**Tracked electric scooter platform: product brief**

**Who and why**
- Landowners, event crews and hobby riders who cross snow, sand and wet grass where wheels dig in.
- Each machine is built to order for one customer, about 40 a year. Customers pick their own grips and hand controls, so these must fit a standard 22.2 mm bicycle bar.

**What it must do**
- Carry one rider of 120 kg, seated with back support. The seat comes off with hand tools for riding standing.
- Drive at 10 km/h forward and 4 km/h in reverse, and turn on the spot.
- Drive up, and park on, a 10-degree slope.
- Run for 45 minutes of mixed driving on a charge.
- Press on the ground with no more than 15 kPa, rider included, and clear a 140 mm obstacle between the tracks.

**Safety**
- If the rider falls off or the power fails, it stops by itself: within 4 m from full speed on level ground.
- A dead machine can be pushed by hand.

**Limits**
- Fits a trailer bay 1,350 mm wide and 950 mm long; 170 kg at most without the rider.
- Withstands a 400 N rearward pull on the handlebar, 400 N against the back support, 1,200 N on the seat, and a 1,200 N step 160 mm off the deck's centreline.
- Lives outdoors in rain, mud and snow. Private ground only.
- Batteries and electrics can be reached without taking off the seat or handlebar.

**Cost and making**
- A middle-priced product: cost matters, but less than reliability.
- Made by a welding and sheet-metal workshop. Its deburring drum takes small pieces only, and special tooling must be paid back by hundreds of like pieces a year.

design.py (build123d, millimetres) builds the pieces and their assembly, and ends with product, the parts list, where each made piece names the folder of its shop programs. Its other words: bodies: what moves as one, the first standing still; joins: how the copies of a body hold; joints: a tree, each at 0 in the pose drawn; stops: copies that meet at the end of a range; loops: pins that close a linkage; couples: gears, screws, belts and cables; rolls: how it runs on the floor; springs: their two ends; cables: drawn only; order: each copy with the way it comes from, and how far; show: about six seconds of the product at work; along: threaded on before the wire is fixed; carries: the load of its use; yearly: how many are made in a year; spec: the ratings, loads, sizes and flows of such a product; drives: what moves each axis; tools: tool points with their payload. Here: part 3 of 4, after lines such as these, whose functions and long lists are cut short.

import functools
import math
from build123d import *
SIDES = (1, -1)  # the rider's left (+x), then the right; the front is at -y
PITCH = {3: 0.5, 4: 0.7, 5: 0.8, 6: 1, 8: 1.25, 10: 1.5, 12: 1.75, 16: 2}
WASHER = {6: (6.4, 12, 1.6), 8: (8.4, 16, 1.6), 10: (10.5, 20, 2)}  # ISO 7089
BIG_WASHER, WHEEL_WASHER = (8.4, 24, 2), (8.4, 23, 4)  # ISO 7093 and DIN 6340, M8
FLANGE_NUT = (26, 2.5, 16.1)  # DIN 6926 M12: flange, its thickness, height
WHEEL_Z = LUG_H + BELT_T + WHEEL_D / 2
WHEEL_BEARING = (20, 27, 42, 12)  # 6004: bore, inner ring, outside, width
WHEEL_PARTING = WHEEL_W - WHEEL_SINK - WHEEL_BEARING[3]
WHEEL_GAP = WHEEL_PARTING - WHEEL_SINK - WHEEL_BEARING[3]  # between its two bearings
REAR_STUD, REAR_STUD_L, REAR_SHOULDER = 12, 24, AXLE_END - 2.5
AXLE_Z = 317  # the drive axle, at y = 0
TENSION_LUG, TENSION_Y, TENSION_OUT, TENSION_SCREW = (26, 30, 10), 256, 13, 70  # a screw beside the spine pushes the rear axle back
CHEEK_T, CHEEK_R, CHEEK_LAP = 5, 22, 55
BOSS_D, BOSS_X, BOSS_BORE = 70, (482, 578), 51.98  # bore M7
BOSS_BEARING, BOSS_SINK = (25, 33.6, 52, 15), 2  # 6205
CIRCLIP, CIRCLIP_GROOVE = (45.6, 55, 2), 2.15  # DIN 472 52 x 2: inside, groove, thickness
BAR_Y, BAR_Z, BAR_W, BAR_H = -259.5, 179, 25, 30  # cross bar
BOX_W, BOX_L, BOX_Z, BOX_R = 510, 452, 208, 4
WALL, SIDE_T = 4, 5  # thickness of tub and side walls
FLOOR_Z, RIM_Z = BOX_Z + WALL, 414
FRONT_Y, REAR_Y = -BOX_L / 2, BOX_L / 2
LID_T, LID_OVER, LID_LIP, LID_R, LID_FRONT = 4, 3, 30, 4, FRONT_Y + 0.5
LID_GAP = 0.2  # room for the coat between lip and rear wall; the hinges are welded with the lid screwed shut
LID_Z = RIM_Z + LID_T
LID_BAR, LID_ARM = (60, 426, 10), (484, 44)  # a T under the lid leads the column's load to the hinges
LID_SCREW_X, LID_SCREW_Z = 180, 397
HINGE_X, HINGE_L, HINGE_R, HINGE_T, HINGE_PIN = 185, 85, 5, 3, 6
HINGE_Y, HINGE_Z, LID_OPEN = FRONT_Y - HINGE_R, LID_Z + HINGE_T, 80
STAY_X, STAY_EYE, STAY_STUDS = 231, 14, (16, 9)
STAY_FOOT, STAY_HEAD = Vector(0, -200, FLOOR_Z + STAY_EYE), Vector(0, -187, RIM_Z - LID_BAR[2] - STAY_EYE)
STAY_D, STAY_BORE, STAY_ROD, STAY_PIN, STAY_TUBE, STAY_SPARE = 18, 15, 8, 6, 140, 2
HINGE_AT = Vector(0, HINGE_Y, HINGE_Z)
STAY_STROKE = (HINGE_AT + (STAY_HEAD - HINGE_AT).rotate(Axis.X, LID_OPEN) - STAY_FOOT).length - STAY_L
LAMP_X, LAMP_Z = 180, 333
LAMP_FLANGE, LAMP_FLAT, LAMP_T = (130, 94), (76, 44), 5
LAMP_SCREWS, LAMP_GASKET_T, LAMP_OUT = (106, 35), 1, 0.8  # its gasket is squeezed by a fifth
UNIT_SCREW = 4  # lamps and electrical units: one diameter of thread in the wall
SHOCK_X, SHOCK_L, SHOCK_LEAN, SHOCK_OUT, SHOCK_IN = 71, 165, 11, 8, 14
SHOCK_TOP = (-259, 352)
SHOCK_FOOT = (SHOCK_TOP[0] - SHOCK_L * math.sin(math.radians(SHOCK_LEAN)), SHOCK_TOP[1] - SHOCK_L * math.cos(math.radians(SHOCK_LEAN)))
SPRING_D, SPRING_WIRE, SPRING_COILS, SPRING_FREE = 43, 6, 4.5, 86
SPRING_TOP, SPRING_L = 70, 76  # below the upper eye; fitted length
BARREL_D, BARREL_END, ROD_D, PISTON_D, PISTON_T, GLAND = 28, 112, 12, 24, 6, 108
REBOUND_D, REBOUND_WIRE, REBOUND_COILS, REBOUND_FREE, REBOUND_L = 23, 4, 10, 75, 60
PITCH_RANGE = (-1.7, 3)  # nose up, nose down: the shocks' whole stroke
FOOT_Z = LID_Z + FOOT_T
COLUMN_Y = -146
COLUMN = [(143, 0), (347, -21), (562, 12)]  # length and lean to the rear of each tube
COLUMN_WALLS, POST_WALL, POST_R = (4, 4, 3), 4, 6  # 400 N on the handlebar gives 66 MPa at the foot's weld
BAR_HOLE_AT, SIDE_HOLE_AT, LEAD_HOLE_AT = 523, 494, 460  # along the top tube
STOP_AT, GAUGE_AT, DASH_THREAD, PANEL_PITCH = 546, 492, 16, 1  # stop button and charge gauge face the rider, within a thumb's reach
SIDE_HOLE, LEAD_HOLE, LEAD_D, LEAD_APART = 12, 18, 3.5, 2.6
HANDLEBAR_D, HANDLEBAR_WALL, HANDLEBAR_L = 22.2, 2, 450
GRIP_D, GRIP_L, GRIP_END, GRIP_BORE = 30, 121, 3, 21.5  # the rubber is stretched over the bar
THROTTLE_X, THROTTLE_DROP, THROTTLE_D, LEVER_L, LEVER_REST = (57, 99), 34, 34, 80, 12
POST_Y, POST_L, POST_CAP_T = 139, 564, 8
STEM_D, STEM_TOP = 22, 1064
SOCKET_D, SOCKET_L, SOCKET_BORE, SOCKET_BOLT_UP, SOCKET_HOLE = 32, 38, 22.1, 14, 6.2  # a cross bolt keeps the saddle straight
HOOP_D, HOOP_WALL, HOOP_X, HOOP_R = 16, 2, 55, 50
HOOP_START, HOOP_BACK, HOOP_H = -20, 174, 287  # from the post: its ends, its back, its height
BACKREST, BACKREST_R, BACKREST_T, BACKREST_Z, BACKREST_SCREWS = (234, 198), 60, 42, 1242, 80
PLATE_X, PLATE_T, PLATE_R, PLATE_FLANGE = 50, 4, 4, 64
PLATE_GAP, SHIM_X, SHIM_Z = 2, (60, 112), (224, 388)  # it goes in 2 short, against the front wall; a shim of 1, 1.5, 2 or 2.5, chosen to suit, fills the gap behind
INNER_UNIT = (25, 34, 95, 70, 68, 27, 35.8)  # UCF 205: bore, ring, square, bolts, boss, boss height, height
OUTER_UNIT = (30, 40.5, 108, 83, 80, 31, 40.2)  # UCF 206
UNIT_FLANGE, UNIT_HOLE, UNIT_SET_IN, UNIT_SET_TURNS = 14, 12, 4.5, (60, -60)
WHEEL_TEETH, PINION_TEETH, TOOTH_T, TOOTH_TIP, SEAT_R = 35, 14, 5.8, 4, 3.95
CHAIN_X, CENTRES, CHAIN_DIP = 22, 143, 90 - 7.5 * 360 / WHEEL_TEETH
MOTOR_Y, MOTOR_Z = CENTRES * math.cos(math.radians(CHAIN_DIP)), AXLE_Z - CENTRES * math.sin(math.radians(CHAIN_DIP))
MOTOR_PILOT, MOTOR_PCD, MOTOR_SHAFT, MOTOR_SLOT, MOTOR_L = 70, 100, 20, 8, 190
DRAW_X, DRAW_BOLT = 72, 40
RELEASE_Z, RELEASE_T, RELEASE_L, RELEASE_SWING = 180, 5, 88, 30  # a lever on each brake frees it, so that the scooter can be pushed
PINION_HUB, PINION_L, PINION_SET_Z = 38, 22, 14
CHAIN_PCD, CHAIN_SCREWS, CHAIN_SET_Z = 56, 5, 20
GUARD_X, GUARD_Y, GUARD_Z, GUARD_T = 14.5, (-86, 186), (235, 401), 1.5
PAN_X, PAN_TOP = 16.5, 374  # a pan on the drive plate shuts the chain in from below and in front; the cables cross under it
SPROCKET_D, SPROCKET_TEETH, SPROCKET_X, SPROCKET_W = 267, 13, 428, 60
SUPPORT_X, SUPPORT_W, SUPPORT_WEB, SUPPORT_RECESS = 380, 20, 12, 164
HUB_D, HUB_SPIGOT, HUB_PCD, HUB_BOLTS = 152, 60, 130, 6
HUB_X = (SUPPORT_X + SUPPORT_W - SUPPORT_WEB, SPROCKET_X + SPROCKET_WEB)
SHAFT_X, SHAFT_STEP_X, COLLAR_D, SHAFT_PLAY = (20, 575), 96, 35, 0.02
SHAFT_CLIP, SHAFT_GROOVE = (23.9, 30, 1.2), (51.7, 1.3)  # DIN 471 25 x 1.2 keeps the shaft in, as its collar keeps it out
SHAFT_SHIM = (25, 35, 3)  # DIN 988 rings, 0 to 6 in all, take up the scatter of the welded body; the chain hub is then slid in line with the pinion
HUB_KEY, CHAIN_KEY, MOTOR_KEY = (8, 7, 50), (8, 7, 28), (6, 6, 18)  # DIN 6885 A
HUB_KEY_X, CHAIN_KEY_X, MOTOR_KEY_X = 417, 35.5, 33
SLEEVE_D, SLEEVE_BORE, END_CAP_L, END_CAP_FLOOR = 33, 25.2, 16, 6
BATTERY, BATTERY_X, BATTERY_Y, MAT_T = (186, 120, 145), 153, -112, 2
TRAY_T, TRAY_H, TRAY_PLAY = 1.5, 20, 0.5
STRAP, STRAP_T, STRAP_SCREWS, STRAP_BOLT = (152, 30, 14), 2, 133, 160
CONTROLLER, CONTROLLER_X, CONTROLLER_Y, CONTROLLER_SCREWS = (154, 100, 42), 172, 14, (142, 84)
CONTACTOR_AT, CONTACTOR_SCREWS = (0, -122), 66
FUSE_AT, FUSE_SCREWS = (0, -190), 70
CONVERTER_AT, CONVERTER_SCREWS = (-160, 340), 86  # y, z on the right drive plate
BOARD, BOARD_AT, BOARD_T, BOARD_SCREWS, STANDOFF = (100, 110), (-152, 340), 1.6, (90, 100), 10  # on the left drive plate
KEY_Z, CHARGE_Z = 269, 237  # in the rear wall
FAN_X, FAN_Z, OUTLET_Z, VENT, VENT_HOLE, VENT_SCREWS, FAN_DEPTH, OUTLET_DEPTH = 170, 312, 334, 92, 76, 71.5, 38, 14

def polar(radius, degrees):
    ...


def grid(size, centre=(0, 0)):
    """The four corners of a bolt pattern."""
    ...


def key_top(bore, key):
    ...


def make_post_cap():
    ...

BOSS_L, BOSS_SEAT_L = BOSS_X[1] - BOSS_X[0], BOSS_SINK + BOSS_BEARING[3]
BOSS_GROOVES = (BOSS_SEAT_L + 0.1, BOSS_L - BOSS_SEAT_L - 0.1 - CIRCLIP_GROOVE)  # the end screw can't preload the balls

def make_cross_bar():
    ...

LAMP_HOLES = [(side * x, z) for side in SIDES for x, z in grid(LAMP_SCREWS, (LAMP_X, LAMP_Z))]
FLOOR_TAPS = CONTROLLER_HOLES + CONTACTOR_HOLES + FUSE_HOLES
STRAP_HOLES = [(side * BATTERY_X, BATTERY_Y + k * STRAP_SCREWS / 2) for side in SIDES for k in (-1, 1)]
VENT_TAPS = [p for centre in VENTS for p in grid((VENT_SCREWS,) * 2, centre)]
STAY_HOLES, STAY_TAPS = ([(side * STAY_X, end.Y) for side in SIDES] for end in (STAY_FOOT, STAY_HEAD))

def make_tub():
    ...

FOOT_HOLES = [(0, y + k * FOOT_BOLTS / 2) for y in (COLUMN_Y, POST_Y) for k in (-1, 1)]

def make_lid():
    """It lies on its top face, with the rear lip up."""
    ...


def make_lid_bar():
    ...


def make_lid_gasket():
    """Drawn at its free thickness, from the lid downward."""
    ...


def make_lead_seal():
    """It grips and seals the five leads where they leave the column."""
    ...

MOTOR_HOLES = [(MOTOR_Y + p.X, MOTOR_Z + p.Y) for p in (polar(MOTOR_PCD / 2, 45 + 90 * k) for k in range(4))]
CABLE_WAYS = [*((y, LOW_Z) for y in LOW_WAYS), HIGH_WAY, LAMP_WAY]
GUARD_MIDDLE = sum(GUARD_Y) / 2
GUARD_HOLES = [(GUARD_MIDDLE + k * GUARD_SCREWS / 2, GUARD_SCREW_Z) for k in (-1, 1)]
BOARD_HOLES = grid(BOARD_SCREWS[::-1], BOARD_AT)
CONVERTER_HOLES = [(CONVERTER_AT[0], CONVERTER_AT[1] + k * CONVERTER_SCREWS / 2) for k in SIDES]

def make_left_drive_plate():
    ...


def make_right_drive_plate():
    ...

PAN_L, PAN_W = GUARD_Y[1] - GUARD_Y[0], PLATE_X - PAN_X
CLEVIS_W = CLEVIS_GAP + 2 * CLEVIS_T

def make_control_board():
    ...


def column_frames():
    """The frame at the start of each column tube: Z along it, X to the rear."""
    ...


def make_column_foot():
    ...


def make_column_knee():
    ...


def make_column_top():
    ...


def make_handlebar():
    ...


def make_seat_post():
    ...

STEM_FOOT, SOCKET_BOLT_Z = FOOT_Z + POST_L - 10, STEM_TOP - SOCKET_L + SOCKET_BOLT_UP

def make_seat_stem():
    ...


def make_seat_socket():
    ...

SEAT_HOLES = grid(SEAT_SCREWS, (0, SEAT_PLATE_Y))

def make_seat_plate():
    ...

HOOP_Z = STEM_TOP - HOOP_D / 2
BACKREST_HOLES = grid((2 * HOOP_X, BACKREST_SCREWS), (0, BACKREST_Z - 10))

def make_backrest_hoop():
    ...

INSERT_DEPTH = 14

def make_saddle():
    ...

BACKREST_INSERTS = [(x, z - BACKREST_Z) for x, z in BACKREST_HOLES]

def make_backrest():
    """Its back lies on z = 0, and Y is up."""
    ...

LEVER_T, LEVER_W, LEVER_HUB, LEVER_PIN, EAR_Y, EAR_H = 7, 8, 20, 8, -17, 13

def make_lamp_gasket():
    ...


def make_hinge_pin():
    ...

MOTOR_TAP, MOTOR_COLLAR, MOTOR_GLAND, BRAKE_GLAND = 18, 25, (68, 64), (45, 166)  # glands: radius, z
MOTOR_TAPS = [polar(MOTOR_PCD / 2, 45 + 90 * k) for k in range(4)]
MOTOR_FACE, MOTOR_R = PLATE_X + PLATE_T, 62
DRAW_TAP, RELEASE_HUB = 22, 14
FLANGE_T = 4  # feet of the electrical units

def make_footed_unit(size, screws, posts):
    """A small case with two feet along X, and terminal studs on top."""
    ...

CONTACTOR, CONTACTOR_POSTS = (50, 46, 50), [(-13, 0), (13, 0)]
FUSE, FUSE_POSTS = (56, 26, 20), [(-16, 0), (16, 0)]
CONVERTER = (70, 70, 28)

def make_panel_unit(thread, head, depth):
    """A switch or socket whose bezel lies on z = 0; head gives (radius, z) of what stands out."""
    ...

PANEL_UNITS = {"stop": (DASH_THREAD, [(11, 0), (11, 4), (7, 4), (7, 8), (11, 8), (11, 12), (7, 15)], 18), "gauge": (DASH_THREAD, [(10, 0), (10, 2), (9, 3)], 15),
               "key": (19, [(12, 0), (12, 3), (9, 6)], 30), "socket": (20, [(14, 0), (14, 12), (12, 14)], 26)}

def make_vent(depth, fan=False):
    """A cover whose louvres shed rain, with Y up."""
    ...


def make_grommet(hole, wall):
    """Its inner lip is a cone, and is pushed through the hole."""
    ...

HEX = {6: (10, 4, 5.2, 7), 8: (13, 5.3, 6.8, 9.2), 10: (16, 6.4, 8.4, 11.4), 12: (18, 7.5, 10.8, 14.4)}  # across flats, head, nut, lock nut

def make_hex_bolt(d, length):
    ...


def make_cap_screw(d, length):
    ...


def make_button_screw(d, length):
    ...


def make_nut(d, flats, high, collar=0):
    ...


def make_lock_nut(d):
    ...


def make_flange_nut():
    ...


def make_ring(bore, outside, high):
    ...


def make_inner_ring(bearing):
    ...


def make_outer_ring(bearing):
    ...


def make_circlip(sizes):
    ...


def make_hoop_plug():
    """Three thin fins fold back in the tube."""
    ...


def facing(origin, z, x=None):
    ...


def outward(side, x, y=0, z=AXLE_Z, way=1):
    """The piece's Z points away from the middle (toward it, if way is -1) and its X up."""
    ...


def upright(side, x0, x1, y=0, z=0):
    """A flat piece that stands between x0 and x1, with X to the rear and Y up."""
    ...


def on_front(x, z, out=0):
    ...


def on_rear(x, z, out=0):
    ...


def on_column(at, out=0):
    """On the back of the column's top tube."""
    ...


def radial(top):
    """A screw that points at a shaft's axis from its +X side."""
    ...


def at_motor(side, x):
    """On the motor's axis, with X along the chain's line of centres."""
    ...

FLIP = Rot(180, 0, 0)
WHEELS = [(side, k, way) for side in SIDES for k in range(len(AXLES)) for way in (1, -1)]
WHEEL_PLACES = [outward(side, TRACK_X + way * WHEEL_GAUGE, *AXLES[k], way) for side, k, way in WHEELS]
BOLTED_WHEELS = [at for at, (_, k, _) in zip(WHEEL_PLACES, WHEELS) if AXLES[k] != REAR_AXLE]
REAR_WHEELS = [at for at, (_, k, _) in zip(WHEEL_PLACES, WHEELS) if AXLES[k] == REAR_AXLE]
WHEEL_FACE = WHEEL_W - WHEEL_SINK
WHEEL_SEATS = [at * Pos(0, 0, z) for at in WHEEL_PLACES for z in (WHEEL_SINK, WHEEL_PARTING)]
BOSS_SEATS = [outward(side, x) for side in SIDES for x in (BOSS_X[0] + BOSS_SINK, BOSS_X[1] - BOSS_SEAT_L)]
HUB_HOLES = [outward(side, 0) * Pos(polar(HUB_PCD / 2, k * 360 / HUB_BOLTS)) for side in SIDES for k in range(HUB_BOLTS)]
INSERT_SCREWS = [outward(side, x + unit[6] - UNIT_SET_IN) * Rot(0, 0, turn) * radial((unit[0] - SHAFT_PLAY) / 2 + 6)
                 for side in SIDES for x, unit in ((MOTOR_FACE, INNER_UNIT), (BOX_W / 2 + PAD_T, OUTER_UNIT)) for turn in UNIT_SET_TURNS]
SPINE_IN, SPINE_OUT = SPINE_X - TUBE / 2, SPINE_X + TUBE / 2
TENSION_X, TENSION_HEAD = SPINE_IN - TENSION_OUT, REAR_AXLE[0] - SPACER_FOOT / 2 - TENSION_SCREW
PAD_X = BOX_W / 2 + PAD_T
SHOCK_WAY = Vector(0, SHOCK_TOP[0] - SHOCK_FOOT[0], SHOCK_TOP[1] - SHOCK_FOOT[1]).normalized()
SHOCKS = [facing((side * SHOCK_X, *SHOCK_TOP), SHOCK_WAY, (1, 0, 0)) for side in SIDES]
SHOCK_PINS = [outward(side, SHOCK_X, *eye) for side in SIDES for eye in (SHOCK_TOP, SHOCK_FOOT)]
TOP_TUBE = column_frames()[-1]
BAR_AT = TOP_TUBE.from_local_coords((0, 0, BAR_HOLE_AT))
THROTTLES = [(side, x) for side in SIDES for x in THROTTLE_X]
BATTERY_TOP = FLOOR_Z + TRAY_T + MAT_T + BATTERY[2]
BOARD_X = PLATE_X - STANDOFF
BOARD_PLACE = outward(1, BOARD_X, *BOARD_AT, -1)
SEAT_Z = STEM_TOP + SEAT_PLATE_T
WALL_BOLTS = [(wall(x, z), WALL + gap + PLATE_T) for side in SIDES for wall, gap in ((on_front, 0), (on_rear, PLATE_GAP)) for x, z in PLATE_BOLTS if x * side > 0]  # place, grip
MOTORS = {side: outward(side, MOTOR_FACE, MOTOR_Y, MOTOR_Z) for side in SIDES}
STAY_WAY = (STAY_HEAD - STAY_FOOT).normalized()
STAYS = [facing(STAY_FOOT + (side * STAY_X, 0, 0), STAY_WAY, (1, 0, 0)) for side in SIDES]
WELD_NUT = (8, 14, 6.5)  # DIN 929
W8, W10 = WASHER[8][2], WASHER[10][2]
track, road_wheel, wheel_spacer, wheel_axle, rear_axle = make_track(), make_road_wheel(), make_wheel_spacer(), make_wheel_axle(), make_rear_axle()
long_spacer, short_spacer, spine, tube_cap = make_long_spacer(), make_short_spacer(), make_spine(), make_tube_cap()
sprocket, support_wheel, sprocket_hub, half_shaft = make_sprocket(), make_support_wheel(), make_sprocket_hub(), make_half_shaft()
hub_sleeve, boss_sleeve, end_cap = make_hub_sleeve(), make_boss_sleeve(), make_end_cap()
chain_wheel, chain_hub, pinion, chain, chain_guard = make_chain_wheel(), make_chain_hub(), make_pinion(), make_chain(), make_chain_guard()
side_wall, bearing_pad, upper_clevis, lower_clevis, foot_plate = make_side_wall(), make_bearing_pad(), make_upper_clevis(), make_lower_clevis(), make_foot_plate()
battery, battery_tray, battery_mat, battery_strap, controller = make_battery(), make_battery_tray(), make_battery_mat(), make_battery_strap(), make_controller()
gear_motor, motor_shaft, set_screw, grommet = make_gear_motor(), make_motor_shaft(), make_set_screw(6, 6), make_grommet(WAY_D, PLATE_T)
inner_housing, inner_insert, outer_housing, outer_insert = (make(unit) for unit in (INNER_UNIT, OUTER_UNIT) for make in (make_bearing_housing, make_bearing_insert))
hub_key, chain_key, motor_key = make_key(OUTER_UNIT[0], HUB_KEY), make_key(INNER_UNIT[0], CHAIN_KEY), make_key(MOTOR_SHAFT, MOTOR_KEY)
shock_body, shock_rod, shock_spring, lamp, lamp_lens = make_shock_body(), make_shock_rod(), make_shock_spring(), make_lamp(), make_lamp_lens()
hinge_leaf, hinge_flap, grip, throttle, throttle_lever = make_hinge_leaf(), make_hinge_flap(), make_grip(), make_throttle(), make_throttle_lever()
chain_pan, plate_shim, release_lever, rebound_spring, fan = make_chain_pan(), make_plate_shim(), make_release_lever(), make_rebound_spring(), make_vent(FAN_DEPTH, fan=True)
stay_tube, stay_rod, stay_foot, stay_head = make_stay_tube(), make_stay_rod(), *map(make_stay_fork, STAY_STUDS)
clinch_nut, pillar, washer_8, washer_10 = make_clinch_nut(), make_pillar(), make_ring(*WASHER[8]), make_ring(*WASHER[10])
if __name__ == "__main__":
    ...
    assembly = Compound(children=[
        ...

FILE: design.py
        *[facing((s * TENSION_X, TENSION_Y, WHEEL_Z), (0, -1, 0), (0, 0, 1)) * make_nut(10, HEX[10][0], HEX[10][2]) for s in SIDES],  # Tension nut
        *[at * Rot(0, 0, 40 * n) * road_wheel for n, at in enumerate(WHEEL_PLACES)],  # Road wheel
        *[at * make_outer_ring(WHEEL_BEARING) for at in WHEEL_SEATS],  # Wheel bearing outer
        *[at * make_inner_ring(WHEEL_BEARING) for at in WHEEL_SEATS],  # Wheel bearing inner
        *[at * Pos(0, 0, WHEEL_PARTING - WHEEL_GAP) * wheel_spacer for at in WHEEL_PLACES],  # Wheel spacer
        *[at * Pos(0, 0, WHEEL_FACE) * make_ring(*WHEEL_WASHER) for at in BOLTED_WHEELS],  # Wheel washer
        *[at * Pos(0, 0, WHEEL_FACE + WHEEL_WASHER[2]) * make_hex_bolt(8, 20) for at in BOLTED_WHEELS],  # Wheel bolt
        *[at * Pos(0, 0, WHEEL_FACE) * make_flange_nut() for at in REAR_WHEELS],  # Rear nut
        outward(1, 0, BAR_Y, BAR_Z) * make_cross_bar(),  # Cross bar-1
        *[outward(s, SPINE_OUT + CHEEK_T, BAR_Y, BAR_Z) * make_hex_bolt(10, 25) for s in SIDES],  # Cross bar bolt
        *[facing((s * SHOCK_X, BAR_Y - BAR_W / 2, SHOCK_FOOT[1]), (0, -1, 0), (0, 0, 1)) * lower_clevis for s in SIDES],  # Lower clevis
        *[outward(s, BOSS_X[0] + z) * make_circlip(CIRCLIP) for s in SIDES for z in (BOSS_GROOVES[0], BOSS_L - BOSS_GROOVES[0] - CIRCLIP[2])],  # Circlip
        *[at * make_outer_ring(BOSS_BEARING) for at in BOSS_SEATS],  # Boss bearing outer
        *[at * make_inner_ring(BOSS_BEARING) for at in BOSS_SEATS],  # Boss bearing inner

        *[outward(s, SHAFT_X[0]) * half_shaft for s in SIDES],  # Half shaft
        *[outward(s, SHAFT_GROOVE[0]) * make_circlip(SHAFT_CLIP) for s in SIDES],  # Shaft clip
        *[outward(s, sum(SHAFT_GROOVE)) * make_ring(*SHAFT_SHIM) for s in SIDES],  # Shaft shim
        *[outward(s, HUB_KEY_X) * hub_key for s in SIDES],  # Hub key
        *[outward(s, HUB_X[0]) * sprocket_hub for s in SIDES],  # Sprocket hub
        *[outward(s, SPROCKET_X) * sprocket for s in SIDES],  # Sprocket
        *[outward(s, SUPPORT_X) * support_wheel for s in SIDES],  # Support wheel
        *[at * Pos(0, 0, z) * make_ring(*BIG_WASHER) for at in HUB_HOLES for z in (HUB_X[0] - BIG_WASHER[2], HUB_X[1])],  # Sprocket washer
        *[at * Pos(0, 0, HUB_X[0] - BIG_WASHER[2]) * FLIP * make_hex_bolt(8, 80) for at in HUB_HOLES],  # Sprocket bolt
        *[at * Pos(0, 0, HUB_X[1] + BIG_WASHER[2]) * make_lock_nut(8) for at in HUB_HOLES],  # Sprocket nut
        *[outward(s, HUB_X[1]) * hub_sleeve for s in SIDES],  # Hub sleeve
        *[outward(s, BOSS_X[0] + BOSS_SEAT_L) * boss_sleeve for s in SIDES],  # Boss sleeve
        *[outward(s, BOSS_X[1] - BOSS_SINK) * end_cap for s in SIDES],  # End cap
        *[outward(s, BOSS_X[1] - BOSS_SINK + END_CAP_FLOOR) * make_cap_screw(10, 25) for s in SIDES],  # End screw
        *[outward(s, CHAIN_KEY_X) * chain_key for s in SIDES],  # Chain key
        *[outward(s, CHAIN_X) * chain_hub for s in SIDES],  # Chain hub
        *[outward(s, CHAIN_X) * chain_wheel for s in SIDES],  # Chain wheel
        *[outward(s, CHAIN_X) * Pos(polar(CHAIN_PCD / 2, 180 + k * 360 / CHAIN_SCREWS)) * FLIP * make_button_screw(6, 16) for s in SIDES for k in range(CHAIN_SCREWS)],  # Chain wheel screw
        *[outward(s, CHAIN_X + CHAIN_SET_Z) * radial(key_top(INNER_UNIT[0], CHAIN_KEY) + 6) * set_screw for s in SIDES],  # Hub set screw
        *[upright(s, CHAIN_X + TOOTH_T / 2, CHAIN_X + TOOTH_T / 2, 0, AXLE_Z) * Rot(0, 0, -CHAIN_DIP) * chain for s in SIDES],  # Chain
        *[facing((s * GUARD_X, GUARD_MIDDLE, GUARD_Z[1]), (0, 0, -1), (0, s, 0)) * chain_guard for s in SIDES],  # Chain guard
        *[facing((s * (PAN_X + PAN_W / 2), GUARD_Y[1], GUARD_Z[0]), (0, 0, 1), (-1, 0, 0)) * chain_pan for s in SIDES],  # Chain pan
        *[outward(s, PLATE_X - GUARD_T, *p, -1) * clinch_nut for s in SIDES for p in GUARD_HOLES],  # Guard nut
        *[outward(s, MOTOR_FACE, *p) * make_cap_screw(6, 12) for s in SIDES for p in GUARD_HOLES],  # Guard screw
        *[MOTORS[s] * gear_motor for s in SIDES],  # Gear motor
        *[MOTORS[s] * Rot(0, 0, -s * RELEASE_SWING / 2) * release_lever for s in SIDES],  # Release lever
        *[on_rear(s * DRAW_X, MOTOR_Z) * washer_8 for s in SIDES],  # Draw washer
        *[on_rear(s * DRAW_X, MOTOR_Z, W8) * make_hex_bolt(8, DRAW_BOLT) for s in SIDES],  # Draw bolt
        *[at_motor(s, MOTOR_FACE) * motor_shaft for s in SIDES],  # Motor shaft
        *[at_motor(s, MOTOR_KEY_X) * motor_key for s in SIDES],  # Motor key
        *[at_motor(s, CHAIN_X) * pinion for s in SIDES],  # Pinion
        *[at_motor(s, CHAIN_X + PINION_SET_Z) * radial(key_top(MOTOR_SHAFT, MOTOR_KEY) + 6) * set_screw for s in SIDES],  # Pinion set screw
        *[outward(s, PLATE_X, *p, -1) * washer_8 for s in SIDES for p in MOTOR_HOLES],  # Motor washer
        *[outward(s, PLATE_X - W8, *p, -1) * make_hex_bolt(8, 20) for s in SIDES for p in MOTOR_HOLES],  # Motor bolt
        *[outward(s, MOTOR_FACE) * inner_housing for s in SIDES],  # Inner bearing housing
        *[outward(s, MOTOR_FACE) * inner_insert for s in SIDES],  # Inner bearing insert
        *[outward(s, MOTOR_FACE + UNIT_FLANGE, *p) * make_hex_bolt(10, 35) for s in SIDES for p in grid((INNER_UNIT[3],) * 2, (0, AXLE_Z))],  # Inner bearing bolt
        *[outward(s, PLATE_X, *p, -1) * make_lock_nut(10) for s in SIDES for p in grid((INNER_UNIT[3],) * 2, (0, AXLE_Z))],  # Inner bearing nut
        *[outward(s, PAD_X) * outer_housing for s in SIDES],  # Outer bearing housing
        *[outward(s, PAD_X) * outer_insert for s in SIDES],  # Outer bearing insert
        *[outward(s, PAD_X + UNIT_FLANGE, *p) * make_hex_bolt(10, 25) for s in SIDES for p in grid((OUTER_UNIT[3],) * 2, (0, AXLE_Z))],  # Outer bearing bolt
        *[at * set_screw for at in INSERT_SCREWS],  # Insert set screw

        Pos(0, 0, BOX_Z) * make_tub(),  # Tub-1
        *[upright(s, BOX_W / 2 - SIDE_T, BOX_W / 2, 0, AXLE_Z) * side_wall for s in SIDES],  # Side wall
        *[outward(s, BOX_W / 2) * bearing_pad for s in SIDES],  # Bearing pad
        *[facing((s * SHOCK_X, FRONT_Y, SHOCK_TOP[1]), (0, -1, 0), (0, 0, 1)) * upper_clevis for s in SIDES],  # Upper clevis
        facing((PLATE_X, 0, AXLE_Z), (1, 0, 0), (0, 0, -1)) * make_left_drive_plate(),  # Left drive plate-1
        outward(-1, PLATE_X) * make_right_drive_plate(),  # Right drive plate-1
        *[facing((0, REAR_Y - WALL - PLATE_GAP * (s < 0), 0), (0, -s, 0), (s, 0, 0)) * plate_shim for s in SIDES],  # Plate shim
        *[at * Pos(0, 0, -grip) * FLIP * make_nut(*WELD_NUT) for at, grip in WALL_BOLTS],  # Weld nut
        *[on_rear(s * LID_SCREW_X, LID_SCREW_Z, -WALL) * FLIP * make_nut(*WELD_NUT) for s in SIDES],  # Weld nut
        *[at * make_cap_screw(8, 20) for at, _ in WALL_BOLTS],  # Wall screw
        *[outward(s, PLATE_X, *p) * grommet for s in SIDES for p in CABLE_WAYS],  # Grommet
        *[at * shock_body for at in SHOCKS],  # Shock body
        *[at * shock_rod for at in SHOCKS],  # Shock rod
        *[at * Pos(0, 0, -SPRING_TOP - SPRING_L) * shock_spring for at in SHOCKS],  # Shock spring
        *[at * Pos(0, 0, -GLAND) * rebound_spring for at in SHOCKS],  # Rebound spring
        *[at * Pos(0, 0, z) * washer_8 for at in SHOCK_PINS for z in (CLEVIS_W / 2, -CLEVIS_W / 2 - W8)],  # Shock washer
        *[at * Pos(0, 0, CLEVIS_W / 2 + W8) * make_cap_screw(8, 45) for at in SHOCK_PINS],  # Shock bolt
        *[at * Pos(0, 0, -CLEVIS_W / 2 - W8) * FLIP * make_lock_nut(8) for at in SHOCK_PINS],  # Shock nut
        *[on_front(s * LAMP_X, LAMP_Z) * make_lamp_gasket() for s in SIDES],  # Lamp gasket
        *[on_front(s * LAMP_X, LAMP_Z, LAMP_OUT) * lamp for s in SIDES],  # Lamp
        *[on_front(s * LAMP_X, LAMP_Z, LAMP_OUT) * lamp_lens for s in SIDES],  # Lamp lens
        *[on_front(x, z, LAMP_OUT + LAMP_T) * make_button_screw(UNIT_SCREW, 10) for x, z in LAMP_HOLES if abs(x) > LAMP_X],  # Lamp screw
        *[on_front(x, z, LAMP_OUT + LAMP_T) * make_button_screw(UNIT_SCREW, 10) for x, z in LAMP_HOLES if abs(x) < LAMP_X],  # Black lamp screw

        *[Pos(s * BATTERY_X, BATTERY_Y, FLOOR_Z) * battery_tray for s in SIDES],  # Battery tray
        *[Pos(s * BATTERY_X, BATTERY_Y, FLOOR_Z + TRAY_T) * battery_mat for s in SIDES],  # Battery mat
        *[Pos(s * BATTERY_X, BATTERY_Y, FLOOR_Z + TRAY_T + MAT_T) * battery for s in SIDES],  # Battery
        *[Pos(s * BATTERY_X, BATTERY_Y, BATTERY_TOP) * Rot(0, 0, 90) * battery_strap for s in SIDES],  # Battery strap

        *[Pos(x, y, BATTERY_TOP + STRAP_T) * make_cap_screw(6, STRAP_BOLT) for x, y in STRAP_HOLES],  # Strap screw
        *[Pos(x, y, BOX_Z) * FLIP * clinch_nut for x, y in STRAP_HOLES],  # Clinch nut
        *[Pos(s * CONTROLLER_X, CONTROLLER_Y, FLOOR_Z) * controller for s in SIDES],  # Motor controller
        Pos(*CONTACTOR_AT, FLOOR_Z) * make_footed_unit(CONTACTOR, CONTACTOR_SCREWS, CONTACTOR_POSTS),  # Contactor-1
        Pos(*FUSE_AT, FLOOR_Z) * make_footed_unit(FUSE, FUSE_SCREWS, FUSE_POSTS),  # Fuse block-1
        outward(-1, PLATE_X, *CONVERTER_AT, -1) * make_footed_unit(CONVERTER, CONVERTER_SCREWS, []),  # Converter-1
        *[Pos(x, y, FLOOR_Z + FLANGE_T) * make_cap_screw(UNIT_SCREW, 8) for x, y in FLOOR_TAPS],  # Unit screw
        *[outward(-1, PLATE_X - FLANGE_T, *p, -1) * make_cap_screw(UNIT_SCREW, 8) for p in CONVERTER_HOLES],  # Unit screw
        *[outward(1, PLATE_X, *p, -1) * pillar for p in BOARD_HOLES],  # Pillar
        BOARD_PLACE * make_control_board(),  # Control board-1
        *[outward(1, BOARD_X - BOARD_T, *p, -1) * make_cap_screw(3, 6) for p in BOARD_HOLES],  # Board screw
        on_rear(0, KEY_Z) * make_panel_unit(*PANEL_UNITS["key"]),  # Key switch-1
        on_rear(0, CHARGE_Z) * make_panel_unit(*PANEL_UNITS["socket"]),  # Charging socket-1
        on_rear(0, KEY_Z, -WALL) * FLIP * make_nut(PANEL_UNITS["key"][0], 24, 4),  # Key switch nut-1
        on_rear(0, CHARGE_Z, -WALL) * FLIP * make_nut(PANEL_UNITS["socket"][0], 24, 4),  # Socket nut-1
        *[facing((s * FAN_X, REAR_Y, FAN_Z), (0, 1, 0), (-1, 0, 0)) * fan for s in SIDES],  # Fan
        facing((0, REAR_Y, OUTLET_Z), (0, 1, 0), (-1, 0, 0)) * make_vent(OUTLET_DEPTH),  # Air outlet-1
        *[on_rear(x, z, FLANGE_T) * make_cap_screw(UNIT_SCREW, 8) for x, z in VENT_TAPS],  # Vent screw

        Pos(0, 0, LID_Z) * Rot(0, 180, 0) * make_lid(),  # Lid-1
        Pos(0, 0, RIM_Z - LID_BAR[2]) * make_lid_bar(),  # Lid bar-1
        Pos(0, 0, RIM_Z) * make_lid_gasket(),  # Lid gasket-1
        Pos(0, COLUMN_Y, RIM_Z - LID_BAR[2]) * make_lead_seal(),  # Lead seal-1
        *[upright(s, HINGE_X, HINGE_X, HINGE_Y, HINGE_Z) * hinge_leaf for s in SIDES],  # Hinge leaf
        *[upright(s, HINGE_X, HINGE_X, HINGE_Y, HINGE_Z) * hinge_flap for s in SIDES],  # Hinge flap
        *[upright(s, HINGE_X, HINGE_X, HINGE_Y, HINGE_Z) * make_hinge_pin() for s in SIDES],  # Hinge pin
        *[on_rear(s * LID_SCREW_X, LID_SCREW_Z, LID_GAP + LID_T) * make_cap_screw(8, 16) for s in SIDES],  # Lid screw
        *[at * stay_tube for at in STAYS],  # Stay tube
        *[at * stay_rod for at in STAYS],  # Stay rod
        *[Pos(x, y, FLOOR_Z) * stay_foot for x, y in STAY_HOLES],  # Stay foot
        *[Pos(x, y, RIM_Z - LID_BAR[2]) * FLIP * stay_head for x, y in STAY_TAPS],  # Stay head
        *[Pos(x, y, BOX_Z) * FLIP * make_lock_nut(8) for x, y in STAY_HOLES],  # Stay nut
        *[Pos(0, y, LID_Z) * foot_plate for y in (COLUMN_Y, POST_Y)],  # Foot plate
        *[Pos(x, y, FOOT_Z) * washer_10 for x, y in FOOT_HOLES],  # Foot washer
        *[Pos(x, y, FOOT_Z + W10) * make_hex_bolt(10, 25) for x, y in FOOT_HOLES],  # Foot bolt
        column_frames()[0].location * make_column_foot(),  # Column foot-1
        column_frames()[1].location * make_column_knee(),  # Column knee-1
        TOP_TUBE.location * make_column_top(),  # Column top-1
        TOP_TUBE.location * Pos(0, 0, COLUMN[-1][0]) * tube_cap,  # Tube cap-3
        on_column(LEAD_HOLE_AT, -COLUMN_WALLS[-1]) * make_grommet(LEAD_HOLE, COLUMN_WALLS[-1]),  # Lead grommet-1
        on_column(STOP_AT) * make_panel_unit(*PANEL_UNITS["stop"]),  # Stop button-1
        on_column(GAUGE_AT) * make_panel_unit(*PANEL_UNITS["gauge"]),  # Charge gauge-1
        facing(BAR_AT, (1, 0, 0)) * make_handlebar(),  # Handlebar-1
        *[outward(s, HANDLEBAR_L / 2 + GRIP_END - GRIP_L, BAR_AT.Y, BAR_AT.Z) * grip for s in SIDES],  # Grip
        *[Pos(BAR_AT + (s * x, 0, 0)) * throttle for s, x in THROTTLES],  # Throttle
        *[Pos(BAR_AT + (s * x, 0, 0)) * Rot(0, 0, -s * LEVER_REST) * throttle_lever for s, x in THROTTLES],  # Throttle lever
        *[Pos(BAR_AT + (s * x, EAR_Y, EAR_H / 2)) * make_cap_screw(3, 12) for s, x in THROTTLES],  # Throttle screw
        Pos(0, POST_Y, FOOT_Z) * make_seat_post(),  # Seat post-1
        Pos(0, POST_Y, FOOT_Z + POST_L) * make_post_cap(),  # Post cap-1
        Pos(0, POST_Y, STEM_FOOT) * make_seat_stem(),  # Seat stem-1
        Pos(0, POST_Y, STEM_TOP - SOCKET_L) * make_seat_socket(),  # Seat socket-1
        *[outward(s, SOCKET_D / 2, POST_Y, SOCKET_BOLT_Z) * make_ring(*WASHER[6]) for s in SIDES],  # Socket washer
        outward(1, SOCKET_D / 2 + WASHER[6][2], POST_Y, SOCKET_BOLT_Z) * make_cap_screw(6, 45),  # Socket bolt-1
        outward(-1, SOCKET_D / 2 + WASHER[6][2], POST_Y, SOCKET_BOLT_Z) * make_lock_nut(6),  # Seat nut-1
        Pos(0, POST_Y, STEM_TOP) * make_seat_plate(),  # Seat plate-1
        Pos(0, POST_Y, HOOP_Z) * make_backrest_hoop(),  # Backrest hoop-1
        *[facing((s * HOOP_X, POST_Y + HOOP_START, HOOP_Z), (0, -1, 0)) * make_hoop_plug() for s in SIDES],  # Hoop plug
        Pos(0, POST_Y, SEAT_Z) * make_saddle(),  # Saddle-1
        *[Pos(x, POST_Y + y, STEM_TOP) * FLIP * make_button_screw(6, 20) for x, y in SEAT_HOLES],  # Saddle screw
        facing((0, POST_Y + HOOP_BACK - HOOP_D / 2, BACKREST_Z), (0, -1, 0), (1, 0, 0)) * make_backrest(),  # Backrest-1
        *[facing((x, POST_Y + HOOP_BACK + HOOP_D / 2, z), (0, 1, 0)) * make_button_screw(5, 25) for x, z in BACKREST_HOLES],  # Backrest screw
    ])


# ---------------------------------------------------------------- product
def copies(name, *numbers):
    return [f"{name}-{n}" for n in numbers]


def share(name, side, count):
    """The copies of a piece on one side, where each side has so many."""
    return copies(name, *range(1 + count * (side < 0), 1 + count * (1 + (side < 0))))


def one(name, side):
    return share(name, side, 1)[0]


def made(name, material, finish):
    return {name: {"folder": name.lower().replace(" ", "_"), "material": material, "finish": finish}}


def tapped(d, start, end, pitch=None, male=False):
    return {"male": male, "d": d, "pitch": pitch or PITCH[d], "from": list(Vector(start)), "to": list(Vector(end))}


def put(names, way, travel, **more):
    return {"put": [names] if isinstance(names, str) else names, "from": list(way), "travel": travel, **more}


def group(name, *steps):
    return {"group": name, "steps": list(steps)}


def first(*names):
    return {"put": list(names)}


HAND = {1: "left", -1: "right"}
UP, DOWN, AHEAD, BEHIND, X_AXIS = (0, 0, 1), (0, 0, -1), (0, -1, 0), (0, 1, 0), (1, 0, 0)
STEEL, BLACK, ZINC, BLACK_PLASTIC = "mild steel S235", "#2b2b2f paint", "zinc steel", "#232326 plastic"
COATED = ["Spine", "Tube cap", "Tension lug", "Inner cheek", "Outer cheek", "Front leg", "Left strut", "Right strut", "Left rear leg", "Right rear leg", "Lower clevis", "Tub", "Side wall", "Bearing pad",
          "Upper clevis", "Left drive plate", "Right drive plate", "Chain guard", "Chain pan", "Battery tray", "Battery strap", "Lid", "Lid bar", "Foot plate", "Column foot", "Column knee", "Column top", "Handlebar", "Seat post", "Post cap",
          "Seat socket", "Seat plate", "Backrest hoop"]
COATED_S355 = ["Boss", "Wheel axle", "Cross bar", "Seat stem"]
PLATED = ["Wheel spacer", "Long spacer", "Short spacer", "Hub sleeve", "Boss sleeve", "End cap", "Crush sleeve"]
# Screws in tapped holes and all set screws go in with medium thread locker, which also seals those that pass through the body; the lid screws stay dry. End screws 30 N m, rear nuts 40 N m.
# The outer bearing housings, the foot plates and the heads of the wall screws and draw bolts are bedded in liquid gasket. Each boss is packed with grease through its plug, to keep water from its bearings.
STANDARD = {"Grease plug": "ISO4017 M8x10", "Tension screw": "ISO4017 M10x70", "Tension nut": "ISO4032 M10", "Wheel bolt": "ISO4017 M8x20", "Cross bar bolt": "ISO4017 M10x25", "Shock washer": "ISO7089 M8",
            "Sprocket bolt": "ISO4017 M8x80", "Sprocket nut": "ISO7040 M8", "Chain wheel screw": "ISO7380 M6x16", "Guard nut": "CLINCH M6", "Guard screw": "ISO4762 M6x12", "Hub set screw": "ISO4026 M6x6", "Pinion set screw": "ISO4026 M6x6",
            "Insert set screw": "ISO4026 M6x6", "Motor washer": "ISO7089 M8", "Motor bolt": "ISO4017 M8x20", "Inner bearing bolt": "ISO4017 M10x35", "Inner bearing nut": "ISO7040 M10",
            "Outer bearing bolt": "ISO4017 M10x25", "Wall screw": "ISO4762 M8x20", "Shock bolt": "ISO4762 M8x45", "Shock nut": "ISO7040 M8", "Lamp screw": "ISO7380 M4x10",
            "Draw bolt": "ISO4017 M8x40", "Draw washer": "ISO7089 M8", "Stay nut": "ISO7040 M8", "Vent screw": "ISO4762 M4x8",
            "Clinch nut": "CLINCH M6", "Unit screw": "ISO4762 M4x8", "Board screw": "ISO4762 M3x6", "Lid screw": "ISO4762 M8x16", "Foot washer": "ISO7089 M10", "Foot bolt": "ISO4017 M10x25",
            "Socket washer": "ISO7089 M6", "Seat nut": "ISO7040 M6", "Throttle screw": "ISO4762 M3x12", "Saddle screw": "ISO7380 M6x20"}
BLACKENED = {"Socket bolt": "ISO4762 M6x45", "End screw": "ISO4762 M10x25", "Black lamp screw": "ISO7380 M4x10", "Backrest screw": "ISO7380 M5x25"}


def unit(bought, material, finish, grams=None, threads=None):
    return {"bought": bought, "material": material, "finish": finish, **({"grams": grams} if grams else {}), **({"threads": threads} if threads else {})}


def insert_thread(bearing):
    z = bearing[6] - UNIT_SET_IN
    return [tapped(6, polar(bearing[1] / 2, turn) + (0, 0, z), polar(bearing[0] / 2, turn) + (0, 0, z)) for turn in UNIT_SET_TURNS]


def panel_thread(name, male):
    return [tapped(PANEL_UNITS[name][0], (0, 0, 0), (0, 0, -14 if male else 4), PANEL_PITCH, male)]


MOTOR = "BLDC gear motor 48 V 1000 W, planetary gearbox 6:1, 500 rpm, 18 N m (54 peak), Hall sensors, thermistor, spring-applied brake set to 2.7 N m and measured, 12 V 10 W, with latching hand release"
SHOCK = f"coil shock absorber, 165 at rest, stroke 22, bushed eyes 8 x 24, with compression spring 56 N/mm, free length {SPRING_FREE}, and inner rebound spring 37 N/mm, {REBOUND_FREE} free"
STAY = "telescopic friction lid stay with M8 forks, holds 750 N either way, 165 shut, stroke 70"
LAMP = "flush LED pod lamp 12 V 18 W, IP67"
THROTTLE = "thumb throttle for a 22.2 bar, Hall sensor 5 V, signal 0.8 to 3.6 V, with return spring"
HINGE = "weld-on steel hinge 85 with a drift-out pin"
UCF_205, UCF_206 = "flange bearing unit UCF 205, sealed", "flange bearing unit UCF 206, sealed"
SEALED_6004, SEALED_6205 = "ball bearing 6004-2RS C3, sealed and greased for life", "ball bearing 6205-2RS, sealed and greased for life"

PIECES = {
    **{k: v for name in COATED for k, v in made(name, STEEL, BLACK).items()},
    **{k: v for name in COATED_S355 for k, v in made(name, "structural steel S355", BLACK).items()},
    **{k: v for name in PLATED for k, v in made(name, "free-cutting steel 11SMnPb30", ZINC).items()},
    **made("Rear axle", "steel C45", ZINC), **made("Half shaft", "alloy steel 42CrMo4", "blackened steel"), **made("Chain wheel", "steel C45", "blackened steel"),
    **made("Pinion", "steel C45", "blackened steel"), **made("Sprocket hub", "aluminium 6061-T6", "aluminium"), **made("Road wheel", "PA6-GF30", "#303036 plastic"),
    **made("Sprocket", "HDPE", BLACK_PLASTIC), **made("Support wheel", "HDPE", "#38383c plastic"), **made("Battery mat", "rubber EPDM", "black rubber"),
    **made("Lamp gasket", "rubber EPDM", "black rubber"), **made("Chain hub", "steel C45", ZINC), **made("Plate shim", "galvanised steel DX51D", ZINC),
    **made("Control board", "FR4", "green plastic"),
    **{name: {"bought": size, "finish": ZINC} for name, size in STANDARD.items()},
    **{name: {"bought": size, "finish": "blackened steel"} for name, size in BLACKENED.items()},
    "Track": unit("endless corded rubber track belt 255 wide, 30 rows", "rubber NR", "black rubber", 8000),
    "Chain": unit("roller chain 420, 48 links", "steel C45", "blackened steel", 350),
    "Gear motor": unit(MOTOR, "aluminium A380", "#3a3d42 paint", 6400, [tapped(8, p, p + (0, 0, MOTOR_TAP)) for p in MOTOR_TAPS]
                       + [tapped(8, (0, way * MOTOR_R, DRAW_X - MOTOR_FACE), (0, way * (MOTOR_R - DRAW_TAP), DRAW_X - MOTOR_FACE)) for way in SIDES]),
    "Motor shaft": unit(MOTOR, "steel C45", "steel"), "Release lever": unit(MOTOR, "zinc", "#e0b820 paint"),
    "Inner bearing housing": unit(UCF_205, "cast iron", "#23408e paint", 660), "Inner bearing insert": unit(UCF_205, "bearing steel 100Cr6", "steel", 120, insert_thread(INNER_UNIT)),
    "Outer bearing housing": unit(UCF_206, "cast iron", BLACK, 920), "Outer bearing insert": unit(UCF_206, "bearing steel 100Cr6", "steel", 180, insert_thread(OUTER_UNIT)),
    "Wheel bearing outer": unit(SEALED_6004, "bearing steel 100Cr6", "blackened steel"), "Wheel bearing inner": unit(SEALED_6004, "bearing steel 100Cr6", "steel"),
    "Boss bearing outer": unit(SEALED_6205, "bearing steel 100Cr6", "steel"), "Boss bearing inner": unit(SEALED_6205, "bearing steel 100Cr6", "steel"),
    "Shock body": unit(SHOCK, "steel C45", "black paint", 260), "Shock rod": unit(SHOCK, "steel C45", "black paint", 150), "Shock spring": unit(SHOCK, "spring steel", "black paint"),
    "Rebound spring": unit(SHOCK, "spring steel", "steel"),
    "Stay tube": unit(STAY, STEEL, "black paint", 110), "Stay rod": unit(STAY, "steel C45", "chrome"),
    **{name: unit(STAY, STEEL, ZINC, None, [tapped(8, (0, 0, 0), (0, 0, -stud), male=True)]) for name, stud in zip(("Stay foot", "Stay head"), STAY_STUDS)},
    "Lamp": unit(LAMP, "aluminium A380", "#26262a paint", 380), "Lamp lens": unit(LAMP, "PC", "#eef0ea plastic", 20),
    "Throttle": unit(THROTTLE, "PA6", BLACK_PLASTIC, 45, [tapped(3, (0, EAR_Y, -0.75), (0, EAR_Y, -EAR_H / 2))]), "Throttle lever": unit(THROTTLE, "PA6", BLACK_PLASTIC, 10),
    "Hinge leaf": unit(f"{HINGE}: body half", STEEL, BLACK), "Hinge flap": unit(f"{HINGE}: lid half", STEEL, BLACK), "Hinge pin": unit("hinge pin 6 x 85", "steel C45", "blackened steel"),
    "Grip": unit("bicycle grip for a 22.2 bar", "rubber", "black rubber", 50),
    "Saddle": unit("wide bicycle saddle, foam on a steel pan with four M6 inserts", "PP", "#2e2e30 plastic", 1100, [tapped(6, (x, y, 0), (x, y, INSERT_DEPTH)) for x, y in SEAT_HOLES]),
    "Backrest": unit("bicycle backrest pad, foam on a shell with four M5 inserts", "PP", "#2e2e30 plastic", 400, [tapped(5, (x, y, 0), (x, y, INSERT_DEPTH)) for x, y in BACKREST_INSERTS]),
    "Battery": unit("LiFePO4 battery 24 V 25 Ah in a sealed case, IP65, with protection board (BMS, 100 A) and thermistor", "ABS", "#20242c plastic", 5400),
    "Motor controller": unit("four-quadrant BLDC motor controller 48 V with regenerative brake input and overheat cut-back, phases limited to 35 A, battery to 30 A", "aluminium 6063-T6", "aluminium", 800),
    "Contactor": unit("DC contactor 150 A with precharge resistor, coil 48 V 3 W with suppressor", "PBT-GF30", "#d8d8d0 plastic", 350),
    "Fuse block": unit("fuse block with cover, 58 V: main fuse 100 A, control and charging fuses 5 A", "PA6", "#b02a20 plastic", 90),
    "Converter": unit("DC-DC converter 48 V to 12 V 10 A, potted", "aluminium A380", "aluminium", 280),
    "Stop button": unit("emergency stop button M16x1 with eye for a wrist lanyard, latching, NC contact 60 V 5 A, with sealing ring, IP65", "PA6", "#c0281e plastic", 25, panel_thread("stop", True)),
    "Charge gauge": unit("LED charge gauge M16x1 for a 48 V LiFePO4 battery, with sealing ring, IP65", "PC", BLACK_PLASTIC, 10, panel_thread("gauge", True)),
    "Fan": unit("filter fan 80 mm, 12 V 3 W, 25 m3/h through its mat, with rain louvres and gasket, IP55", "PC-ABS", BLACK_PLASTIC, 170),
    "Air outlet": unit("outlet filter 80 mm with rain louvres and gasket, IP55", "PC-ABS", BLACK_PLASTIC, 50),
    "Key switch": unit("key switch 19 mm, 60 V 5 A, with sealing ring, IP65", "zinc", "chrome", 45, panel_thread("key", True)),
    "Charging socket": unit("charging socket 20 mm with cap and sealing ring, 60 V 5 A, IP65", "PA6", BLACK_PLASTIC, 25, panel_thread("socket", True)),
    "Key switch nut": unit("panel nut M19x1", "brass C360", "brass", None, panel_thread("key", False)),
    "Socket nut": unit("panel nut M20x1", "PA6", BLACK_PLASTIC, None, panel_thread("socket", False)),
    "Grommet": unit("grommet for a 16 hole in 4 plate", "rubber EPDM", "black rubber"), "Lead grommet": unit("grommet for an 18 hole in 3 plate", "rubber EPDM", "black rubber"),
    "Lid gasket": unit("self-adhesive closed-cell EPDM foam tape 10 x 6, 1.9 m", "foam", "black rubber"),
    "Lead seal": unit("split sealing grommet for a 24 hole, four 3.5 leads and one of 4", "rubber EPDM", "black rubber"),
    "Hoop plug": {**unit("finned plug for round tube 16 x 2", "LDPE", BLACK_PLASTIC), "flexible": True},
    "Weld nut": unit("weld nut DIN 929 M8", STEEL, BLACK, None, [tapped(8, (0, 0, 0), (0, 0, WELD_NUT[2]))]),
    "Pillar": unit("hexagon pillar M3 x 10, male and female", "brass C360", "brass", None, [tapped(3, (0, 0, 0), (0, 0, -6), male=True), tapped(3, (0, 0, STANDOFF), (0, 0, STANDOFF - 7))]),
    "Strap screw": unit("hold-down bolt M6 x 160, socket head", STEEL, ZINC, None, [tapped(6, (0, 0, -STRAP_BOLT), (0, 0, 24 - STRAP_BOLT), male=True)]),
    "Sprocket washer": unit("washer ISO 7093 M8", STEEL, ZINC), "Wheel washer": unit("washer DIN 6340 M8", "steel C45", ZINC),
    "Rear nut": unit("flange lock nut DIN 6926 M12", STEEL, ZINC, None, [tapped(REAR_STUD, (0, 0, 0), (0, 0, FLANGE_NUT[2]))]),
    "Circlip": {**unit("circlip DIN 472 52 x 2", "spring steel", "blackened steel"), "flexible": True},
    "Shaft clip": {**unit("circlip DIN 471 25 x 1.2", "spring steel", "blackened steel"), "flexible": True},
    "Shaft shim": unit("pack of shim rings DIN 988 25 x 35, 3 thick", "spring steel", "steel"),
    "Hub key": unit("parallel key DIN 6885 A 8x7x50", "steel C45", "steel"), "Chain key": unit("parallel key DIN 6885 A 8x7x28", "steel C45", "steel"),
    "Motor key": unit("parallel key DIN 6885 A 6x6x18", "steel C45", "steel"),
}


def plate(side):
    return f"{HAND[side].title()} drive plate-1"


def legs(side):
    return [one("Front leg", side), f"{HAND[side].title()} strut-1", f"{HAND[side].title()} rear leg-1"]


def wheel_name(side, k, way):
    return f"{HAND[side]} {'outer' if way > 0 else 'inner'} wheel {k + 1}"


def lever_name(side, x):
    return f"{HAND[side]} {'forward' if x == max(THROTTLE_X) else 'reverse'} lever"


BODIES = {
    "undercarriage": ["Cross bar-1"],  # with both track frames; the belts, which run round them, are counted to it too
    "body": ["Tub-1", "Contactor-1", "Fuse block-1", "Converter-1", "Control board-1", "Key switch-1", "Charging socket-1", "Key switch nut-1", "Socket nut-1",
             "Air outlet-1", *copies("Vent screw", *range(1, 13)), *copies("Shock washer", 1, 2, 5, 6), *copies("Lamp gasket", 1, 2),
             *copies("Weld nut", *range(1, 11)), *copies("Unit screw", *range(1, 15)), *copies("Shock bolt", 1, 3), *copies("Shock nut", 1, 3), *map(plate, SIDES),
             *(copy for s in SIDES for name, count in (("Side wall", 1), ("Bearing pad", 1), ("Upper clevis", 1), ("Wall screw", 4), ("Grommet", len(CABLE_WAYS)), ("Lamp", 1), ("Lamp lens", 1),
               ("Lamp screw", 2), ("Black lamp screw", 2), ("Battery tray", 1), ("Battery mat", 1), ("Battery", 1), ("Battery strap", 1), ("Strap screw", 2), ("Clinch nut", 2), ("Motor controller", 1), ("Pillar", 2),
               ("Board screw", 2), ("Hinge leaf", 1), ("Hinge pin", 1), ("Chain", 1), ("Chain guard", 1), ("Guard nut", 2), ("Guard screw", 2), ("Gear motor", 1), ("Motor washer", 4), ("Motor bolt", 4), ("Inner bearing housing", 1), ("Inner bearing bolt", 4),
               ("Inner bearing nut", 4), ("Outer bearing housing", 1), ("Outer bearing bolt", 4), ("Chain pan", 1), ("Plate shim", 1), ("Draw washer", 1), ("Draw bolt", 1), ("Fan", 1), ("Stay foot", 1),
               ("Stay nut", 1)) for copy in share(name, s, count))],
    "lid": ["Lid-1", "Lid bar-1", "Lid gasket-1", "Lead seal-1", "Column foot-1", "Column knee-1", "Column top-1", "Tube cap-3", "Lead grommet-1", "Handlebar-1", "Seat post-1", "Post cap-1", "Seat stem-1", "Seat socket-1",
            "Socket bolt-1", "Socket washer-1", "Socket washer-2", "Seat nut-1", "Seat plate-1", "Backrest hoop-1", "Saddle-1", "Backrest-1", "Stop button-1", "Charge gauge-1",
            *(c for name in ("Hinge flap", "Stay head", "Foot plate", "Grip", "Hoop plug") for c in copies(name, 1, 2)),
            *(c for name in ("Foot washer", "Foot bolt", "Throttle", "Throttle screw", "Saddle screw", "Backrest screw") for c in copies(name, 1, 2, 3, 4))],
    **{f"{HAND[s]} sprocket": [copy for name, count in (("Half shaft", 1), ("Shaft clip", 1), ("Shaft shim", 1), ("Hub key", 1), ("Sprocket hub", 1), ("Sprocket", 1), ("Support wheel", 1), ("Sprocket washer", 2 * HUB_BOLTS),
       ("Sprocket bolt", HUB_BOLTS), ("Sprocket nut", HUB_BOLTS), ("Hub sleeve", 1), ("Boss sleeve", 1), ("Boss bearing inner", 2), ("End cap", 1), ("End screw", 1), ("Chain key", 1), ("Chain hub", 1),
       ("Chain wheel", 1), ("Chain wheel screw", CHAIN_SCREWS), ("Hub set screw", 1), ("Inner bearing insert", 1), ("Outer bearing insert", 1), ("Insert set screw", 4))
       for copy in share(name, s, count)] for s in SIDES},
    **{f"{HAND[s]} pinion": [one(name, s) for name in ("Motor shaft", "Motor key", "Pinion", "Pinion set screw")] for s in SIDES},
    **{f"{HAND[s]} {name.lower()}": [one(name, s)] for s in SIDES for name in ("Shock body", "Shock rod", "Lid screw", "Stay tube", "Stay rod", "Release lever")},
    **{wheel_name(*w): [f"Road wheel-{n}", *copies("Wheel bearing outer", 2 * n - 1, 2 * n)] for n, w in enumerate(WHEELS, 1)},
    **{lever_name(*t): [f"Throttle lever-{n}"] for n, t in enumerate(THROTTLES, 1)},
}


def side_joins(s):
    """MIG welds, press fits and clamps of one side."""
    spine, axles = one("Spine", s), share("Wheel axle", s, 4)
    welds = [(spine, other) for other in (one("Tube cap", s), one("Tension lug", s), one("Inner cheek", s), one("Outer cheek", s), *legs(s), *axles[1:])]
    welds += [(leg, one("Boss", s)) for leg in legs(s)] + [(axles[0], one(cheek, s)) for cheek in ("Inner cheek", "Outer cheek")]
    welds += [(one("Lower clevis", s), "Cross bar-1"), (one("Side wall", s), "Tub-1"), (one("Bearing pad", s), one("Side wall", s)), (one("Upper clevis", s), "Tub-1"), (one("Battery tray", s), "Tub-1")]
    welds += [(one("Hinge leaf", s), "Tub-1"), (one("Hinge flap", s), "Lid-1"), (one("Chain pan", s), plate(s))] + [(nut, plate(s)) for nut in share("Weld nut", s, 4)] + [(f"Weld nut-{9 + (s < 0)}", "Tub-1")]
    presses = [(ring, one("Boss", s)) for ring in share("Boss bearing outer", s, 2)] + [(nut, "Tub-1") for nut in share("Clinch nut", s, 2)]
    presses += [(nut, one("Chain guard", s)) for nut in share("Guard nut", s, 2)] + [(one("Hinge pin", s), one("Hinge leaf", s))]
    presses += [(one("Hub key", s), one("Half shaft", s)), (one("Chain key", s), one("Half shaft", s)), (one("Motor key", s), one("Motor shaft", s)), (one("Grip", s), "Handlebar-1"),
                (one("Hoop plug", s), "Backrest hoop-1")]
    return [[*pair, "weld"] for pair in welds] + [[*pair, "press"] for pair in presses] + [[name, "Handlebar-1", "clamp"] for name in share("Throttle", s, 2)]


JOINS = [
    *side_joins(1), *side_joins(-1),
    *([f"Wheel bearing outer-{n}", f"Road wheel-{(n + 1) // 2}", "press"] for n in range(1, 2 * len(WHEELS) + 1)),
    *([a + "-1", b + "-1", "weld"] for a, b in (("Lid bar", "Lid"), ("Column foot", "Foot plate"), ("Column knee", "Column foot"), ("Column top", "Column knee"), ("Handlebar", "Column top"),
      ("Post cap", "Seat post"), ("Seat stem", "Post cap"), ("Seat socket", "Seat plate"), ("Backrest hoop", "Seat plate"))),
    ["Lid gasket-1", "Lid-1", "glue"], ["Lead seal-1", "Lid bar-1", "press"], ["Tube cap-3", "Column top-1", "weld"], ["Seat post-1", "Foot plate-2", "weld"],
]

LID_SCREW_OUT = 20 / PITCH[8] * 360
JOINTS = [
    {"name": "pitch", "type": "hinge", "on": "undercarriage", "moves": "body", "at": [0, 0, AXLE_Z], "axis": X_AXIS, "range": PITCH_RANGE},
    # Two screws hold the lid shut, and its stays hold it wherever it is let go
    {"name": "lid", "type": "hinge", "on": "body", "moves": "lid", "at": HINGE_AT, "axis": X_AXIS, "range": [0, LID_OPEN], "holds_by": ["Stay rod-1", "Stay tube-1"],
     "after": {f"{HAND[s]} lid screw": LID_SCREW_OUT for s in SIDES}},
    *(joint for s in SIDES for joint in (
        {"name": f"{HAND[s]} track", "type": "hinge", "on": "body", "moves": f"{HAND[s]} sprocket", "at": [s * PAD_X, 0, AXLE_Z], "axis": X_AXIS},
        {"name": f"{HAND[s]} motor", "type": "hinge", "on": "body", "moves": f"{HAND[s]} pinion", "at": [s * MOTOR_FACE, MOTOR_Y, MOTOR_Z], "axis": X_AXIS},
        {"name": f"{HAND[s]} shock eye", "type": "hinge", "on": "body", "moves": f"{HAND[s]} shock body", "at": [s * SHOCK_X, *SHOCK_TOP], "axis": X_AXIS},
        {"name": f"{HAND[s]} shock", "type": "slide", "on": f"{HAND[s]} shock body", "moves": f"{HAND[s]} shock rod", "at": [s * SHOCK_X, *SHOCK_TOP], "axis": SHOCK_WAY, "range": [-SHOCK_OUT, SHOCK_IN]},
        {"name": f"{HAND[s]} stay eye", "type": "hinge", "on": "body", "moves": f"{HAND[s]} stay tube", "at": STAY_FOOT + (s * STAY_X, 0, 0), "axis": X_AXIS},
        {"name": f"{HAND[s]} stay", "type": "slide", "on": f"{HAND[s]} stay tube", "moves": f"{HAND[s]} stay rod", "at": STAY_FOOT + (s * STAY_X, 0, 0), "axis": STAY_WAY,
         "range": [-STAY_SPARE, STAY_STROKE], "holds_by": [one("Stay rod", s), one("Stay tube", s)]},
        {"name": f"{HAND[s]} brake release", "type": "hinge", "on": "body", "moves": f"{HAND[s]} release lever", "at": [s * (MOTOR_FACE + RELEASE_Z), MOTOR_Y, MOTOR_Z], "axis": X_AXIS,
         "range": [0, RELEASE_SWING], "holds_by": [one("Release lever", s), one("Gear motor", s)]},
        {"name": f"{HAND[s]} lid screw", "type": "screw", "on": "body", "moves": f"{HAND[s]} lid screw", "at": [s * LID_SCREW_X, REAR_Y, LID_SCREW_Z], "axis": BEHIND, "pitch": PITCH[8],
         "range": [0, LID_SCREW_OUT], "comes_out": True})),
    *({"name": wheel_name(*w), "type": "hinge", "on": "undercarriage", "moves": wheel_name(*w), "at": at.position, "axis": X_AXIS} for w, at in zip(WHEELS, WHEEL_PLACES)),
    # A spring inside each throttle returns its lever when the thumb lets go
    *({"name": lever_name(s, x), "type": "hinge", "on": "lid", "moves": lever_name(s, x), "at": BAR_AT + (s * x, 0, -THROTTLE_DROP), "axis": [0, 0, s], "range": [0, 2 * LEVER_REST],
       "holds_by": "hand"} for s, x in THROTTLES),
]


def body_steps():
    return [
        first("Tub-1"), put(copies("Clinch nut", 1, 2, 3, 4), DOWN, 10), put(copies("Weld nut", 9, 10), AHEAD, 15), put(copies("Upper clevis", 1, 2) + copies("Hinge leaf", 1, 2), AHEAD, 20),
        put(copies("Battery tray", 1, 2), UP, 220), *(put(one(name, s), (s, 0, 0), 20) for s in SIDES for name in ("Side wall", "Bearing pad")),
        put(["Contactor-1", "Fuse block-1", *copies("Motor controller", 1, 2), *copies("Battery mat", 1, 2)], UP, 220), put(copies("Unit screw", *range(1, 13)), UP, 220),
        put(["Key switch-1", "Charging socket-1"], BEHIND, 50), put(["Key switch nut-1", "Socket nut-1"], AHEAD, 45),
        put(["Air outlet-1", *copies("Fan", 1, 2)], BEHIND, 20), put(copies("Vent screw", *range(1, 13)), BEHIND, 50),
    ]
